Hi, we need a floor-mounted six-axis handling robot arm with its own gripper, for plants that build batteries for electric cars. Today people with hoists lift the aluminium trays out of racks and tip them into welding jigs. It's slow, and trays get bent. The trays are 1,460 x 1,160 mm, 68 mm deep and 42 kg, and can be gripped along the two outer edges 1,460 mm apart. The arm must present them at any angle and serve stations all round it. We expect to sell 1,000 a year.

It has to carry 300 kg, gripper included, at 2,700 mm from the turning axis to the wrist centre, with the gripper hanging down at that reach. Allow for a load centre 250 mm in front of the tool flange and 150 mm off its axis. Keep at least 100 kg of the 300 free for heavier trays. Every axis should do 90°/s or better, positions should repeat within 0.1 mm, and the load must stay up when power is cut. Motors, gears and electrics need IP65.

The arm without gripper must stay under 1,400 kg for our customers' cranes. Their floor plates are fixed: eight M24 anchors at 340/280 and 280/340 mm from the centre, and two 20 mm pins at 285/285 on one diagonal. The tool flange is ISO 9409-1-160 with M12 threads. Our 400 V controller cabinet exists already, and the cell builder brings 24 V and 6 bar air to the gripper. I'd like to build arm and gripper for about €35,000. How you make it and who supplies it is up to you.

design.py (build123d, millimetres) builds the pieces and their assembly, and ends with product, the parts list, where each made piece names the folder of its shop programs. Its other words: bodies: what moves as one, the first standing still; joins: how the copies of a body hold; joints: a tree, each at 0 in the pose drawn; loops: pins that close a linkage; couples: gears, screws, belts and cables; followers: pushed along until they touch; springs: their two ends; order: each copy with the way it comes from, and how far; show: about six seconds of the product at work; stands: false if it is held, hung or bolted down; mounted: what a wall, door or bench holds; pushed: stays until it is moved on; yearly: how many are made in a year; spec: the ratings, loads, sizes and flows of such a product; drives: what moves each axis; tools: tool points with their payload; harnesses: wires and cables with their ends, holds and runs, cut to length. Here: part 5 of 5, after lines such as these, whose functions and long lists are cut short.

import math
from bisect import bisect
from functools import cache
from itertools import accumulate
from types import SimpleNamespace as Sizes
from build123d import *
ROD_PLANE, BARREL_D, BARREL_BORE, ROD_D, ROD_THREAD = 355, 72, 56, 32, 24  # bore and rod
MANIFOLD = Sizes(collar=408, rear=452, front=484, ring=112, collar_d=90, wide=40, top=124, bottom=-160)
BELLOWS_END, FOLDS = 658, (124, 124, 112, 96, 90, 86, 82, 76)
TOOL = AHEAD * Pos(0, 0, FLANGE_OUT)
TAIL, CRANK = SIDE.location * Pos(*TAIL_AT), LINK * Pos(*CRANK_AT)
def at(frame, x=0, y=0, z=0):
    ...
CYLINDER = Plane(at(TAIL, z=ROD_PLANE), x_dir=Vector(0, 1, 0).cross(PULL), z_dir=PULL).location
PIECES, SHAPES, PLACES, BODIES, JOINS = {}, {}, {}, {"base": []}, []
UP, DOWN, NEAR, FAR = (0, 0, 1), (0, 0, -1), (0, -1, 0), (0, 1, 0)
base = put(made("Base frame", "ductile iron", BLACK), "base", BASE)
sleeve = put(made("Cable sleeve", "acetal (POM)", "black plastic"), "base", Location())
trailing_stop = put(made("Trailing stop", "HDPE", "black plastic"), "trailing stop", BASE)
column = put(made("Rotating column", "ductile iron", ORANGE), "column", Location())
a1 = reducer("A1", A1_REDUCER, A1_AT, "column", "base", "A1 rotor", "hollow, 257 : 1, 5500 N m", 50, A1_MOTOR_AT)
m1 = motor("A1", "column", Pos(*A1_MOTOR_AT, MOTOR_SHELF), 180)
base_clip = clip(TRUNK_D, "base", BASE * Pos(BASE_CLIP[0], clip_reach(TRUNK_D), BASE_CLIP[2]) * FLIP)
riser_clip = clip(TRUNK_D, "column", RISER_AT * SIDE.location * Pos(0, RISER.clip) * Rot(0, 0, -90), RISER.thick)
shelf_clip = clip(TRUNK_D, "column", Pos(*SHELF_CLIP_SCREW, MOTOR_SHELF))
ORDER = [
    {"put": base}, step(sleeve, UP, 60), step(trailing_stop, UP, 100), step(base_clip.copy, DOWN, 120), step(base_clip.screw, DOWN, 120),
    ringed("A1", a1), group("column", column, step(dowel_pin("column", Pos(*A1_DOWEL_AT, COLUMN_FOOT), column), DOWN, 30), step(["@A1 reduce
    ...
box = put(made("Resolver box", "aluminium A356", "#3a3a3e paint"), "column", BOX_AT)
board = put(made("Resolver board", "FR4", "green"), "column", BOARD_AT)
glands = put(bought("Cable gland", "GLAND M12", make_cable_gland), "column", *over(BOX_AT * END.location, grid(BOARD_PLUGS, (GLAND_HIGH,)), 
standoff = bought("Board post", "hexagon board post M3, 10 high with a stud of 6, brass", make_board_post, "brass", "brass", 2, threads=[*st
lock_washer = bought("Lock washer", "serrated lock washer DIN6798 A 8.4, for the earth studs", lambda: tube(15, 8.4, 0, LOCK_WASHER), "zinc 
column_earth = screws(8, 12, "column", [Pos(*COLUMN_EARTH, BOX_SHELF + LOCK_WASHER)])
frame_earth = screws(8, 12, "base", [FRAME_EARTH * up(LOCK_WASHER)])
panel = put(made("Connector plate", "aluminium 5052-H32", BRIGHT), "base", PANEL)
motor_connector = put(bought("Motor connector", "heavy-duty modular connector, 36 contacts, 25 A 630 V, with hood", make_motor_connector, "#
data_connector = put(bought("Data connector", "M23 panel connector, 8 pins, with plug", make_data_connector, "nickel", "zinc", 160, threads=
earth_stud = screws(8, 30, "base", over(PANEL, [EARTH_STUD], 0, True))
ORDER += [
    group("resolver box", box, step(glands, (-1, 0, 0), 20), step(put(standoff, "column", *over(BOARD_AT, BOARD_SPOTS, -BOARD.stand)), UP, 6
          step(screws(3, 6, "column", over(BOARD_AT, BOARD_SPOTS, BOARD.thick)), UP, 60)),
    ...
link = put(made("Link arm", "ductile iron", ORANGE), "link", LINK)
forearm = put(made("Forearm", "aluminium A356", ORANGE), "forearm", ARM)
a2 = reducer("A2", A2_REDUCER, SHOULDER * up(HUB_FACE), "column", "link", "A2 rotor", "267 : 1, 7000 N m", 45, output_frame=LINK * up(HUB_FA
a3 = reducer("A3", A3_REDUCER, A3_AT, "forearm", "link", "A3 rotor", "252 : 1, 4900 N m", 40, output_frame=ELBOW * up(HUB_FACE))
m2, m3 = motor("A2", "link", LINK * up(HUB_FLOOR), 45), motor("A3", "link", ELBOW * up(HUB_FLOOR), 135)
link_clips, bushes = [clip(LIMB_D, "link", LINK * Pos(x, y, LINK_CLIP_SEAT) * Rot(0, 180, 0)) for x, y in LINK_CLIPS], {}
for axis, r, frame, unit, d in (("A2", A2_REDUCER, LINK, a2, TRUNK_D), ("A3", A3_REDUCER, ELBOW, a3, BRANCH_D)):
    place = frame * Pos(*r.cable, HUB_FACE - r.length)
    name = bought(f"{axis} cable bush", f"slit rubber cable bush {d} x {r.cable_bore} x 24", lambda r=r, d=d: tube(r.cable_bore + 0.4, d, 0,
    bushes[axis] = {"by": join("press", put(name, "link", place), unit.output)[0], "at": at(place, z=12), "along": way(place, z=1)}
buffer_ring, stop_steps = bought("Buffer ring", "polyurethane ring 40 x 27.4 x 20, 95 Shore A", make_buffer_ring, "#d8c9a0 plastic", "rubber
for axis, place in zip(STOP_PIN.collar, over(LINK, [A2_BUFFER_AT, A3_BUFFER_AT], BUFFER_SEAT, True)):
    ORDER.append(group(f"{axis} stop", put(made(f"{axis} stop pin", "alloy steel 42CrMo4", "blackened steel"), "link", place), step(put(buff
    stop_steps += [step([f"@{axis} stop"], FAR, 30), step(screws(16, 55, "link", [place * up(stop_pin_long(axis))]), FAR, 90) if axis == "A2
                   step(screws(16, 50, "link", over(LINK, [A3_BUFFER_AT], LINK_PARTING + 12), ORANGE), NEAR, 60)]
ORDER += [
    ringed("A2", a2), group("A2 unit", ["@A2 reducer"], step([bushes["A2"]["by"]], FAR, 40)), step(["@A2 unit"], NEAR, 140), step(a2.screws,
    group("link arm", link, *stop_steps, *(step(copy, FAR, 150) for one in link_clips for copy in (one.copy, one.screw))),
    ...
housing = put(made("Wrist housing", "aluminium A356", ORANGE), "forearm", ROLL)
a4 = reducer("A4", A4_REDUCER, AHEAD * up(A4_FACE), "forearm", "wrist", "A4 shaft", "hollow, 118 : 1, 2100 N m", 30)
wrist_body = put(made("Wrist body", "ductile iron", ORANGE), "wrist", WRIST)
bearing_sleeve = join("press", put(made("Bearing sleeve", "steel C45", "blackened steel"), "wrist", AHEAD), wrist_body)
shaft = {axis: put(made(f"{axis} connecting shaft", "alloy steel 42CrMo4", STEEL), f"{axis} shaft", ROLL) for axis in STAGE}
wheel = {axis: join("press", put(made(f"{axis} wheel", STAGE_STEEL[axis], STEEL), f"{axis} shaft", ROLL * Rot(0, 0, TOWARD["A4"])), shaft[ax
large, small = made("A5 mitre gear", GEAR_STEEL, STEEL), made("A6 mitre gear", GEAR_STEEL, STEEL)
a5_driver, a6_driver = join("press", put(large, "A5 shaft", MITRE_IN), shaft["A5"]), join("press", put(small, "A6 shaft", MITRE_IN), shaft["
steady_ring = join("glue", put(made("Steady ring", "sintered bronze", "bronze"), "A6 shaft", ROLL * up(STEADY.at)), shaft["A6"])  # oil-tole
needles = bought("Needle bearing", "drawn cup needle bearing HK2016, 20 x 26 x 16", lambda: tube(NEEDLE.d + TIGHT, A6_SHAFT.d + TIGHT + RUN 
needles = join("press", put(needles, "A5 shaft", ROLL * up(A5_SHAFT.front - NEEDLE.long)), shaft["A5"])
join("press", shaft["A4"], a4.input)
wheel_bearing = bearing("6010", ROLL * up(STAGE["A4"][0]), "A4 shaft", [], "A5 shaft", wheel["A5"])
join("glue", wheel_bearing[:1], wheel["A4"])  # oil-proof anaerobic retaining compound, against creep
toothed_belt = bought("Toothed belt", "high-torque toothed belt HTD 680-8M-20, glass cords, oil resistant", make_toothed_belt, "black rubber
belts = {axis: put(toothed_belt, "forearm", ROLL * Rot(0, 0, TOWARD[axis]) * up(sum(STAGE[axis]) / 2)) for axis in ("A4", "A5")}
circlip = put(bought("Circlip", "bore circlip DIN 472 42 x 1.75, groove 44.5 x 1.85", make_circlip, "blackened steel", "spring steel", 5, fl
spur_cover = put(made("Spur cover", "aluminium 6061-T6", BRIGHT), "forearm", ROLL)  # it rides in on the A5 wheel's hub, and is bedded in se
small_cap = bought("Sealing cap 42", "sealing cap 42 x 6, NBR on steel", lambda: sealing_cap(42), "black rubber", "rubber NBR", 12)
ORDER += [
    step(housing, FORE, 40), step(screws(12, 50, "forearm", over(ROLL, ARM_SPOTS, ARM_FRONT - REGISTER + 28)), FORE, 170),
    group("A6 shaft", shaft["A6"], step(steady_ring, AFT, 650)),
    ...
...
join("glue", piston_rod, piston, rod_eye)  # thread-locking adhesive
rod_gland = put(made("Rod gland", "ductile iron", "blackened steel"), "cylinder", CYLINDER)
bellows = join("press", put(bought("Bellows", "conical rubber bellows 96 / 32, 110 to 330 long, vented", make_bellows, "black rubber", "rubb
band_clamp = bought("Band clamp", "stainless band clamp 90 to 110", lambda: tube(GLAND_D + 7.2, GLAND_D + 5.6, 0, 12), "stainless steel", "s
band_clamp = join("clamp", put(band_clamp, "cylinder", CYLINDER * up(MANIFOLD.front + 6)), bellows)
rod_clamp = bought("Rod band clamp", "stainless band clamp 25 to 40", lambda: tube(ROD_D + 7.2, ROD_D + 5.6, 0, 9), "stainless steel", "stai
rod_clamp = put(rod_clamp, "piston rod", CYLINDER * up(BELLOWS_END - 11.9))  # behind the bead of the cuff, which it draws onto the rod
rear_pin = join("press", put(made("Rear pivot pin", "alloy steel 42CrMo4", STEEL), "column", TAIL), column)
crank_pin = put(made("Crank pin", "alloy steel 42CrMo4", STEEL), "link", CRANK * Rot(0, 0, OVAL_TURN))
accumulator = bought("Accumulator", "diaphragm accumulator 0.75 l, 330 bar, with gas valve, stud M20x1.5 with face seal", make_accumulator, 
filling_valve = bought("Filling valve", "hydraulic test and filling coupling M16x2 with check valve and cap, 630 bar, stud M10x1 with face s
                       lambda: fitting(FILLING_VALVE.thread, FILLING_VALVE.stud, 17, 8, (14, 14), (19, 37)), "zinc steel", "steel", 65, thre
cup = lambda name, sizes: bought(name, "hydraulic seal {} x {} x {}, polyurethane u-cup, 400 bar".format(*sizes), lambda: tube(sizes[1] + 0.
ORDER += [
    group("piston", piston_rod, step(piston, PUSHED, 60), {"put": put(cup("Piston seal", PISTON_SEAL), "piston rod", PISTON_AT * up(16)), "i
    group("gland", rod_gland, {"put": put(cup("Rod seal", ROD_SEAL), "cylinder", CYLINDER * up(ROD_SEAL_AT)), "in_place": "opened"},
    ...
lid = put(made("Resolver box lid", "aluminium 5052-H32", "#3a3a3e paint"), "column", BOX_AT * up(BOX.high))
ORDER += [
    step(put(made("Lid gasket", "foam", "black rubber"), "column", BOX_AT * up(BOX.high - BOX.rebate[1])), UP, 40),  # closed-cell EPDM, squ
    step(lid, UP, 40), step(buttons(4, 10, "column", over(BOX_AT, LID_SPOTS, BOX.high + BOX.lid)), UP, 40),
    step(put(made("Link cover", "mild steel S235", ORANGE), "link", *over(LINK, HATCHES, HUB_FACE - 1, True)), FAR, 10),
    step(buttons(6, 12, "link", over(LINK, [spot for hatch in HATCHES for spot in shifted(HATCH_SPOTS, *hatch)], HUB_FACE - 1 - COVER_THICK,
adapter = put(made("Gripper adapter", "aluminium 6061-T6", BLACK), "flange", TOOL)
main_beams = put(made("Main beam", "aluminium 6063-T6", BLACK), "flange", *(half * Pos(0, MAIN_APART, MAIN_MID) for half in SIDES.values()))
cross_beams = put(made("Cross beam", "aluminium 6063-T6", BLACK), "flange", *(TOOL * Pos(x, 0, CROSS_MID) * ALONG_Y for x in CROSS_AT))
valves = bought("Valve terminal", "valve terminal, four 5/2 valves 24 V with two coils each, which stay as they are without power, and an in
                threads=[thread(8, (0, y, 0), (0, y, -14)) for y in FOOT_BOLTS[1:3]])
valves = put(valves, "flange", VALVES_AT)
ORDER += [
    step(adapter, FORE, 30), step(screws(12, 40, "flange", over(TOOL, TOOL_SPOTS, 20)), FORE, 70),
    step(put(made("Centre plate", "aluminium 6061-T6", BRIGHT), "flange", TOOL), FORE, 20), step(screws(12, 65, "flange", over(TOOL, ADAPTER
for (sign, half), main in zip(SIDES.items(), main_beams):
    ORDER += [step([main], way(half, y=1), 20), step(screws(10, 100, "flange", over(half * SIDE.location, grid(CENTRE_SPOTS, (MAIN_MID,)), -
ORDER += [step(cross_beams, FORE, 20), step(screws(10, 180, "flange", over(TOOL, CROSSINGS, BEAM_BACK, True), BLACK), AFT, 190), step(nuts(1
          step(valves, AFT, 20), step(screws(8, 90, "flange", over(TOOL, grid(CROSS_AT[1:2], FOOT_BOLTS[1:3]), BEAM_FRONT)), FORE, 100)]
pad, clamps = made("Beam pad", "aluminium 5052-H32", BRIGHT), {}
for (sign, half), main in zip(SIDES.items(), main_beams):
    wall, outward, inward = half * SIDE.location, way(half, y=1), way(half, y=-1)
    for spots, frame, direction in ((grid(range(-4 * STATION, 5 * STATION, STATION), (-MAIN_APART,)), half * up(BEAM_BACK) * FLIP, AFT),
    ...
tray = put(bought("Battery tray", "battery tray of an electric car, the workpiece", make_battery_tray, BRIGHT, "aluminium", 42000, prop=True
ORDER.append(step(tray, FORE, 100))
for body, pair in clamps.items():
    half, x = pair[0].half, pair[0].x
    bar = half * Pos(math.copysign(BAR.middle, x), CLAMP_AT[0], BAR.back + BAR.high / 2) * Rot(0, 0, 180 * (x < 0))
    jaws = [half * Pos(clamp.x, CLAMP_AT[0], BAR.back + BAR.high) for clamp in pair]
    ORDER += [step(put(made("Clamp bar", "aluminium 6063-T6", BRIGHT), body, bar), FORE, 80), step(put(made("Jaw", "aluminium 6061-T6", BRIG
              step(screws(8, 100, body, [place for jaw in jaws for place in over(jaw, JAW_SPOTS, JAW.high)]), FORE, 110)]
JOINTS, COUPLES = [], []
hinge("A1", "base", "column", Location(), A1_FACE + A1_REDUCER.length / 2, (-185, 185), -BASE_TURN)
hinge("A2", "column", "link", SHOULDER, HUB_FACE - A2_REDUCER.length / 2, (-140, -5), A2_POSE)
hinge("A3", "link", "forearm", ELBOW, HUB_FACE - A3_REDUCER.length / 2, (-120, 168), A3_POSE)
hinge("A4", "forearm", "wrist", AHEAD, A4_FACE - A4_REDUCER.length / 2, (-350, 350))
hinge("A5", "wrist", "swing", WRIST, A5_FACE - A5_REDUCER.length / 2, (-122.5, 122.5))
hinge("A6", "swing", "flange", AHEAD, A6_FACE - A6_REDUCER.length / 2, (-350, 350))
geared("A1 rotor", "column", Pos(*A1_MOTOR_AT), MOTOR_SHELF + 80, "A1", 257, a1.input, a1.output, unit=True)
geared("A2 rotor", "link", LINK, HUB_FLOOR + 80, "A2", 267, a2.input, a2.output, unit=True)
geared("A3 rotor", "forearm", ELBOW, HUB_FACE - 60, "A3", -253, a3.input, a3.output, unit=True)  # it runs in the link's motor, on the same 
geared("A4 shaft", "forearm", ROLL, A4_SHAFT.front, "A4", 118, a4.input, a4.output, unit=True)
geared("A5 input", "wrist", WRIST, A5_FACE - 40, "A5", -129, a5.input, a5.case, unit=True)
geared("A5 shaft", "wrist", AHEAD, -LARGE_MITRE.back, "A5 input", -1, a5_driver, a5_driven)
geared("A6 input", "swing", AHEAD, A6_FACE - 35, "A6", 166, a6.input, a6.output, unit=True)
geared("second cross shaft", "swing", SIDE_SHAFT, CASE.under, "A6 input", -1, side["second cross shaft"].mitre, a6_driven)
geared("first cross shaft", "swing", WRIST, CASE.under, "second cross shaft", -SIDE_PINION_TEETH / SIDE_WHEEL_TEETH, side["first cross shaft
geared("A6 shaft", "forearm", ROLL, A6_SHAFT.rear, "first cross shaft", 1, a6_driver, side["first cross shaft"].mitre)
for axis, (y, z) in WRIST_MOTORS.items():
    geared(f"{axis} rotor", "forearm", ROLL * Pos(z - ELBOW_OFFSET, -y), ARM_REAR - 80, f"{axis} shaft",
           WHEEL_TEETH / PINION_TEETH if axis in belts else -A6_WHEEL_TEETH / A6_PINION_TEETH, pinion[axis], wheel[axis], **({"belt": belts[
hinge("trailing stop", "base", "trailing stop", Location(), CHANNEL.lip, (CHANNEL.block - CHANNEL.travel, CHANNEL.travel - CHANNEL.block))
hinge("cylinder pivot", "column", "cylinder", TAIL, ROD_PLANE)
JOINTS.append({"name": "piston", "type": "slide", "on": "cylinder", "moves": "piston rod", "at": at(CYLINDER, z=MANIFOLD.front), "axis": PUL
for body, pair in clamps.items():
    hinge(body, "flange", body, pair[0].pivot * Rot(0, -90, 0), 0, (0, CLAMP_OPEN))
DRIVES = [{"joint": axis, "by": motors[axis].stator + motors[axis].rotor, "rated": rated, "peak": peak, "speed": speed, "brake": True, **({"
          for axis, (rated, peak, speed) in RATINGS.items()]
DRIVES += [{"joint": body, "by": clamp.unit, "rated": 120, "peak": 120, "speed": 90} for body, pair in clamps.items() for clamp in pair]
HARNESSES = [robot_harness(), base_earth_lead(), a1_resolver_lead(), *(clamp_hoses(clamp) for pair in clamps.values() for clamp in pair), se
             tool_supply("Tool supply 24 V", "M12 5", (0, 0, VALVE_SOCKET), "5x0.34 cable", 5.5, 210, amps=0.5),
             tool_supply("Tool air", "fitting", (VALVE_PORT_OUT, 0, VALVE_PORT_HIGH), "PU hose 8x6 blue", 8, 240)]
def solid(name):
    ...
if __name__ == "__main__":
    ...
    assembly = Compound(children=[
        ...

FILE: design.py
        *[place * solid("Connector plate") for place in PLACES["Connector plate"]],  # Connector plate
        *[place * solid("Motor connector") for place in PLACES["Motor connector"]],  # Motor connector
        *[place * solid("Data connector") for place in PLACES["Data connector"]],  # Data connector
        *[place * solid("Cap screw M8x30") for place in PLACES["Cap screw M8x30"]],  # Cap screw M8x30
        *[place * solid("Board post") for place in PLACES["Board post"]],  # Board post
        *[place * solid("Cap screw M3x6") for place in PLACES["Cap screw M3x6"]],  # Cap screw M3x6
        *[place * solid("Lock washer") for place in PLACES["Lock washer"]],  # Lock washer
        *[place * solid("Cap screw M6x16") for place in PLACES["Cap screw M6x16"]],  # Cap screw M6x16
        *[place * solid("Cap screw M5x12") for place in PLACES["Cap screw M5x12"]],  # Cap screw M5x12
        *[place * solid("Button screw M6x16") for place in PLACES["Button screw M6x16"]],  # Button screw M6x16
        *[place * solid("Link arm") for place in PLACES["Link arm"]],  # Link arm
        *[place * solid("Forearm") for place in PLACES["Forearm"]],  # Forearm
        *[place * solid("A2 reducer case") for place in PLACES["A2 reducer case"]],  # A2 reducer case
        *[place * solid("A2 reducer output") for place in PLACES["A2 reducer output"]],  # A2 reducer output
        *[place * solid("A2 reducer input gear") for place in PLACES["A2 reducer input gear"]],  # A2 reducer input gear
        *[place * solid("A2 main bearing") for place in PLACES["A2 main bearing"]],  # A2 main bearing
        *[place * solid("A2 output seal") for place in PLACES["A2 output seal"]],  # A2 output seal
        *[place * solid("A2 rear seal") for place in PLACES["A2 rear seal"]],  # A2 rear seal
        *[place * solid("A2 O-ring") for place in PLACES["A2 O-ring"]],  # A2 O-ring
        *[place * solid("Spigot O-ring") for place in PLACES["Spigot O-ring"]],  # Spigot O-ring
        *[place * solid("Painted cap screw M12x45") for place in PLACES["Painted cap screw M12x45"]],  # Painted cap screw M12x45
        *[place * solid("A3 reducer case") for place in PLACES["A3 reducer case"]],  # A3 reducer case
        *[place * solid("A3 reducer output") for place in PLACES["A3 reducer output"]],  # A3 reducer output
        *[place * solid("A3 reducer input gear") for place in PLACES["A3 reducer input gear"]],  # A3 reducer input gear
        *[place * solid("A3 main bearing") for place in PLACES["A3 main bearing"]],  # A3 main bearing
        *[place * solid("A3 output seal") for place in PLACES["A3 output seal"]],  # A3 output seal
        *[place * solid("A3 rear seal") for place in PLACES["A3 rear seal"]],  # A3 rear seal
        *[place * solid("A3 O-ring") for place in PLACES["A3 O-ring"]],  # A3 O-ring
        *[place * solid("Painted cap screw M10x40") for place in PLACES["Painted cap screw M10x40"]],  # Painted cap screw M10x40
        *[place * solid("Cable clip 29") for place in PLACES["Cable clip 29"]],  # Cable clip 29
        *[place * solid("A2 cable bush") for place in PLACES["A2 cable bush"]],  # A2 cable bush
        *[place * solid("A3 cable bush") for place in PLACES["A3 cable bush"]],  # A3 cable bush
        *[place * solid("A2 stop pin") for place in PLACES["A2 stop pin"]],  # A2 stop pin
        *[place * solid("Buffer ring") for place in PLACES["Buffer ring"]],  # Buffer ring
        *[place * solid("A3 stop pin") for place in PLACES["A3 stop pin"]],  # A3 stop pin
        *[place * solid("Painted cap screw M16x55") for place in PLACES["Painted cap screw M16x55"]],  # Painted cap screw M16x55
        *[place * solid("Wrist housing") for place in PLACES["Wrist housing"]],  # Wrist housing
        *[place * solid("A4 reducer case") for place in PLACES["A4 reducer case"]],  # A4 reducer case
        *[place * solid("A4 reducer output") for place in PLACES["A4 reducer output"]],  # A4 reducer output
        *[place * solid("A4 reducer input gear") for place in PLACES["A4 reducer input gear"]],  # A4 reducer input gear
        *[place * solid("A4 main bearing") for place in PLACES["A4 main bearing"]],  # A4 main bearing
        *[place * solid("A4 output seal") for place in PLACES["A4 output seal"]],  # A4 output seal
        *[place * solid("A4 rear seal") for place in PLACES["A4 rear seal"]],  # A4 rear seal
        *[place * solid("A4 input seal") for place in PLACES["A4 input seal"]],  # A4 input seal
        *[place * solid("A4 O-ring") for place in PLACES["A4 O-ring"]],  # A4 O-ring
        *[place * solid("Painted cap screw M8x30") for place in PLACES["Painted cap screw M8x30"]],  # Painted cap screw M8x30
        *[place * solid("Wrist body") for place in PLACES["Wrist body"]],  # Wrist body
        *[place * solid("Bearing sleeve") for place in PLACES["Bearing sleeve"]],  # Bearing sleeve
        *[place * solid("A4 connecting shaft") for place in PLACES["A4 connecting shaft"]],  # A4 connecting shaft
        *[place * solid("A5 connecting shaft") for place in PLACES["A5 connecting shaft"]],  # A5 connecting shaft
        *[place * solid("A6 connecting shaft") for place in PLACES["A6 connecting shaft"]],  # A6 connecting shaft
        *[place * solid("A4 wheel") for place in PLACES["A4 wheel"]],  # A4 wheel
        *[place * solid("A5 wheel") for place in PLACES["A5 wheel"]],  # A5 wheel
        *[place * solid("A6 wheel") for place in PLACES["A6 wheel"]],  # A6 wheel
        *[place * solid("Toothed belt") for place in PLACES["Toothed belt"]],  # Toothed belt
        *[place * solid("Circlip") for place in PLACES["Circlip"]],  # Circlip
        *[place * solid("Spur cover") for place in PLACES["Spur cover"]],  # Spur cover
        *[place * solid("A5 mitre gear") for place in PLACES["A5 mitre gear"]],  # A5 mitre gear
        *[place * solid("A6 mitre gear") for place in PLACES["A6 mitre gear"]],  # A6 mitre gear
        *[place * solid("Steady ring") for place in PLACES["Steady ring"]],  # Steady ring
        *[place * solid("Needle bearing") for place in PLACES["Needle bearing"]],  # Needle bearing
        *[place * solid("Cap screw M12x50") for place in PLACES["Cap screw M12x50"]],  # Cap screw M12x50
        *[place * solid("Bearing 6007 outer ring") for place in PLACES["Bearing 6007 outer ring"]],  # Bearing 6007 outer ring
        *[place * solid("Bearing 6007 inner ring") for place in PLACES["Bearing 6007 inner ring"]],  # Bearing 6007 inner ring
        *[place * solid("Gauge cartridge") for place in PLACES["Gauge cartridge"]],  # Gauge cartridge
        *[place * solid("Painted cap screw M10x45") for place in PLACES["Painted cap screw M10x45"]],  # Painted cap screw M10x45
        *[place * solid("Bearing 6010 outer ring") for place in PLACES["Bearing 6010 outer ring"]],  # Bearing 6010 outer ring
        *[place * solid("Bearing 6010 inner ring") for place in PLACES["Bearing 6010 inner ring"]],  # Bearing 6010 inner ring
        *[place * solid("Bearing 6004 outer ring") for place in PLACES["Bearing 6004 outer ring"]],  # Bearing 6004 outer ring
        *[place * solid("Bearing 6004 inner ring") for place in PLACES["Bearing 6004 inner ring"]],  # Bearing 6004 inner ring
        *[place * solid("Sealing cap 42") for place in PLACES["Sealing cap 42"]],  # Sealing cap 42
        *[place * solid("Swing housing") for place in PLACES["Swing housing"]],  # Swing housing
        *[place * solid("A5 reducer case") for place in PLACES["A5 reducer case"]],  # A5 reducer case
        *[place * solid("A5 reducer output") for place in PLACES["A5 reducer output"]],  # A5 reducer output
        *[place * solid("A5 reducer input gear") for place in PLACES["A5 reducer input gear"]],  # A5 reducer input gear
        *[place * solid("A5 main bearing") for place in PLACES["A5 main bearing"]],  # A5 main bearing
        *[place * solid("A5 output seal") for place in PLACES["A5 output seal"]],  # A5 output seal
        *[place * solid("A5 input seal") for place in PLACES["A5 input seal"]],  # A5 input seal
        *[place * solid("A5 O-ring") for place in PLACES["A5 O-ring"]],  # A5 O-ring
        *[place * solid("Painted cap screw M8x25") for place in PLACES["Painted cap screw M8x25"]],  # Painted cap screw M8x25
        *[place * solid("Gear case") for place in PLACES["Gear case"]],  # Gear case
        *[place * solid("Cross shaft") for place in PLACES["Cross shaft"]],  # Cross shaft
        *[place * solid("Side wheel") for place in PLACES["Side wheel"]],  # Side wheel
        *[place * solid("Parallel key") for place in PLACES["Parallel key"]],  # Parallel key
        *[place * solid("Side pinion") for place in PLACES["Side pinion"]],  # Side pinion
        *[place * solid("A6 reducer case") for place in PLACES["A6 reducer case"]],  # A6 reducer case
        *[place * solid("A6 reducer output") for place in PLACES["A6 reducer output"]],  # A6 reducer output
        *[place * solid("A6 reducer input gear") for place in PLACES["A6 reducer input gear"]],  # A6 reducer input gear
        *[place * solid("A6 main bearing") for place in PLACES["A6 main bearing"]],  # A6 main bearing
        *[place * solid("A6 output seal") for place in PLACES["A6 output seal"]],  # A6 output seal
        *[place * solid("A6 rear seal") for place in PLACES["A6 rear seal"]],  # A6 rear seal
        *[place * solid("A6 input seal") for place in PLACES["A6 input seal"]],  # A6 input seal
        *[place * solid("A6 O-ring") for place in PLACES["A6 O-ring"]],  # A6 O-ring
        *[place * solid("Tool flange") for place in PLACES["Tool flange"]],  # Tool flange
        *[place * solid("Painted cap screw M10x35") for place in PLACES["Painted cap screw M10x35"]],  # Painted cap screw M10x35
        *[place * solid("Sealing cap 50") for place in PLACES["Sealing cap 50"]],  # Sealing cap 50
        *[place * solid("Side cover gasket") for place in PLACES["Side cover gasket"]],  # Side cover gasket
        *[place * solid("Wrist side cover") for place in PLACES["Wrist side cover"]],  # Wrist side cover
        *[place * solid("Painted cap screw M6x16") for place in PLACES["Painted cap screw M6x16"]],  # Painted cap screw M6x16
        *[place * solid("Bearing 61812 outer ring") for place in PLACES["Bearing 61812 outer ring"]],  # Bearing 61812 outer ring
        *[place * solid("Bearing 61812 inner ring") for place in PLACES["Bearing 61812 inner ring"]],  # Bearing 61812 inner ring
        *[place * solid("Cap screw M8x20") for place in PLACES["Cap screw M8x20"]],  # Cap screw M8x20
        *[place * solid("Cap screw M10x25") for place in PLACES["Cap screw M10x25"]],  # Cap screw M10x25
        *[place * solid("Oil plug") for place in PLACES["Oil plug"]],  # Oil plug
        *[place * solid("Wrist motor housing") for place in PLACES["Wrist motor housing"]],  # Wrist motor housing
        *[place * solid("Wrist motor stator") for place in PLACES["Wrist motor stator"]],  # Wrist motor stator
        *[place * solid("Wrist motor rotor") for place in PLACES["Wrist motor rotor"]],  # Wrist motor rotor
        *[place * solid("Wrist motor brake") for place in PLACES["Wrist motor brake"]],  # Wrist motor brake
        *[place * solid("Wrist motor resolver") for place in PLACES["Wrist motor resolver"]],  # Wrist motor resolver
        *[place * solid("Cap screw M10x30") for place in PLACES["Cap screw M10x30"]],  # Cap screw M10x30
        *[place * solid("A4 pinion") for place in PLACES["A4 pinion"]],  # A4 pinion
        *[place * solid("Set screw M6x6") for place in PLACES["Set screw M6x6"]],  # Set screw M6x6
        *[place * solid("A5 pinion") for place in PLACES["A5 pinion"]],  # A5 pinion
        *[place * solid("A6 pinion") for place in PLACES["A6 pinion"]],  # A6 pinion
        *[place * solid("Cable clip 24") for place in PLACES["Cable clip 24"]],  # Cable clip 24
        *[place * solid("Elbow cover") for place in PLACES["Elbow cover"]],  # Elbow cover
        *[place * solid("Grommet") for place in PLACES["Grommet"]],  # Grommet
        *[place * solid("Cable strap") for place in PLACES["Cable strap"]],  # Cable strap
        *[place * solid("Elbow gasket") for place in PLACES["Elbow gasket"]],  # Elbow gasket
        *[place * solid("Button screw M6x12") for place in PLACES["Button screw M6x12"]],  # Button screw M6x12
        *[place * solid("Cylinder barrel") for place in PLACES["Cylinder barrel"]],  # Cylinder barrel
        *[place * solid("Rear eye") for place in PLACES["Rear eye"]],  # Rear eye
        *[place * solid("Manifold") for place in PLACES["Manifold"]],  # Manifold
        *[place * solid("Piston rod") for place in PLACES["Piston rod"]],  # Piston rod
        *[place * solid("Piston") for place in PLACES["Piston"]],  # Piston
        *[place * solid("Rod eye") for place in PLACES["Rod eye"]],  # Rod eye
        *[place * solid("Rod gland") for place in PLACES["Rod gland"]],  # Rod gland
        *[place * solid("Bellows") for place in PLACES["Bellows"]],  # Bellows
        *[place * solid("Band clamp") for place in PLACES["Band clamp"]],  # Band clamp
        *[place * solid("Rod band clamp") for place in PLACES["Rod band clamp"]],  # Rod band clamp
        *[place * solid("Rear pivot pin") for place in PLACES["Rear pivot pin"]],  # Rear pivot pin
        *[place * solid("Crank pin") for place in PLACES["Crank pin"]],  # Crank pin
        *[place * solid("Piston seal") for place in PLACES["Piston seal"]],  # Piston seal
        *[place * solid("Rod seal") for place in PLACES["Rod seal"]],  # Rod seal
        *[place * solid("Gland O-ring") for place in PLACES["Gland O-ring"]],  # Gland O-ring
        *[place * solid("Cap screw M8x40") for place in PLACES["Cap screw M8x40"]],  # Cap screw M8x40
        *[place * solid("Bearing SL045010 outer ring") for place in PLACES["Bearing SL045010 outer ring"]],  # Bearing SL045010 outer ring
        *[place * solid("Bearing SL045010 inner ring") for place in PLACES["Bearing SL045010 inner ring"]],  # Bearing SL045010 inner ring
        *[place * solid("Accumulator") for place in PLACES["Accumulator"]],  # Accumulator
        *[place * solid("Pressure gauge") for place in PLACES["Pressure gauge"]],  # Pressure gauge
        *[place * solid("Bursting disc") for place in PLACES["Bursting disc"]],  # Bursting disc
        *[place * solid("Filling valve") for place in PLACES["Filling valve"]],  # Filling valve
        *[place * solid("Breather") for place in PLACES["Breather"]],  # Breather
        *[place * solid("Crank spacer") for place in PLACES["Crank spacer"]],  # Crank spacer
        *[place * solid("Oval plate") for place in PLACES["Oval plate"]],  # Oval plate
        *[place * solid("Button screw M8x16") for place in PLACES["Button screw M8x16"]],  # Button screw M8x16
        *[place * solid("Pivot cap") for place in PLACES["Pivot cap"]],  # Pivot cap
        *[place * solid("Cap screw M10x45") for place in PLACES["Cap screw M10x45"]],  # Cap screw M10x45
        *[place * solid("Resolver box lid") for place in PLACES["Resolver box lid"]],  # Resolver box lid
        *[place * solid("Lid gasket") for place in PLACES["Lid gasket"]],  # Lid gasket
        *[place * solid("Button screw M4x10") for place in PLACES["Button screw M4x10"]],  # Button screw M4x10
        *[place * solid("Link cover") for place in PLACES["Link cover"]],  # Link cover
        *[place * solid("Gripper adapter") for place in PLACES["Gripper adapter"]],  # Gripper adapter
        *[place * solid("Dowel pin") for place in PLACES["Dowel pin"]],  # Dowel pin
        *[place * solid("Main beam") for place in PLACES["Main beam"]],  # Main beam
        *[place * solid("Cross beam") for place in PLACES["Cross beam"]],  # Cross beam
        *[place * solid("Valve terminal") for place in PLACES["Valve terminal"]],  # Valve terminal
        *[place * solid("Cap screw M12x40") for place in PLACES["Cap screw M12x40"]],  # Cap screw M12x40
        *[place * solid("Centre plate") for place in PLACES["Centre plate"]],  # Centre plate
        *[place * solid("Cap screw M12x65") for place in PLACES["Cap screw M12x65"]],  # Cap screw M12x65
        *[place * solid("Black cap screw M10x100") for place in PLACES["Black cap screw M10x100"]],  # Black cap screw M10x100
        *[place * solid("Black cap screw M10x180") for place in PLACES["Black cap screw M10x180"]],  # Black cap screw M10x180
        *[place * solid("Nut M10") for place in PLACES["Nut M10"]],  # Nut M10
        *[place * solid("Cap screw M8x90") for place in PLACES["Cap screw M8x90"]],  # Cap screw M8x90
        *[place * solid("Beam pad") for place in PLACES["Beam pad"]],  # Beam pad
        *[place * solid("Gusset") for place in PLACES["Gusset"]],  # Gusset
        *[place * solid("Part sensor") for place in PLACES["Part sensor"]],  # Part sensor
        *[place * solid("Sensor arm") for place in PLACES["Sensor arm"]],  # Sensor arm
        *[place * solid("Cap screw M8x110") for place in PLACES["Cap screw M8x110"]],  # Cap screw M8x110
        *[place * solid("Cap screw M8x100") for place in PLACES["Cap screw M8x100"]],  # Cap screw M8x100
        *[place * solid("Clamp cylinder") for place in PLACES["Clamp cylinder"]],  # Clamp cylinder
        *[place * solid("Clamp arm") for place in PLACES["Clamp arm"]],  # Clamp arm
        *[place * solid("Cheek plate") for place in PLACES["Cheek plate"]],  # Cheek plate
        *[place * solid("Battery tray") for place in PLACES["Battery tray"]],  # Battery tray
        *[place * solid("Clamp bar") for place in PLACES["Clamp bar"]],  # Clamp bar
        *[place * solid("Jaw") for place in PLACES["Jaw"]],  # Jaw
        *[place * solid("Hose clip") for place in PLACES["Hose clip"]],  # Hose clip
    ])

product = {
    "name": "Six-axis industrial robot arm, 300 kg at 2700 mm, with tray gripper",
    "yearly": 1000,
    "pieces": PIECES,
    "bodies": BODIES,
    "joins": JOINS,
    "joints": JOINTS,
    "couples": COUPLES,
    "loops": [{"between": ["piston rod", "link"], "at": at(CRANK, z=ROD_PLANE), "axis": list(NEAR)}],
    "followers": [{"joint": "trailing stop", "between": ["Trailing stop-1", "Stop finger-1"], "pushed": True}],
    "springs": [{"copy": bellows[0], "from": ["cylinder", at(CYLINDER, z=MANIFOLD.front + 2)], "to": ["piston rod", at(CYLINDER, z=BELLOWS_END)]}],
    "drives": DRIVES,
    "tools": [{"on": flange[0], "at": at(TOOL), "payload_kg": 300}],  # the gripper and its tray count within it
    "harnesses": HARNESSES,
    "order": ORDER,
    "show": [{"move": {"A1": -60, "A2": 45, "A3": -10, "A5": -50}, "seconds": 1.5},
             {"move": {"A1": -130, "A2": 69, "A3": -10, "A5": -65, "A6": 90}, "seconds": 1.5},
             {"move": {"A1": -40, "A2": 30, "A3": -25, "A4": 90, "A5": 35, "A6": 0}, "seconds": 1.8},
             {"move": {"A1": 60, "A2": 20, "A3": -15, "A4": 0, "A5": -20, "A6": -90}, "seconds": 1.6},
             {"move": {"A1": 0, "A2": 0, "A3": 0, "A4": 0, "A5": 0, "A6": 0}, "seconds": 1.4}],
    "stands": False,
    "mounted": base,  # its eight M24 anchors belong to the foundation
    "spec": {"grams": 1190000 + 150000,  # the robot, and an estimate for gripper and tray
             "volts": 400,
             "ip": 65},  # of motors, gear rooms, plugs and resolver box; the cable ways in base, column and link arm are open to the air
}
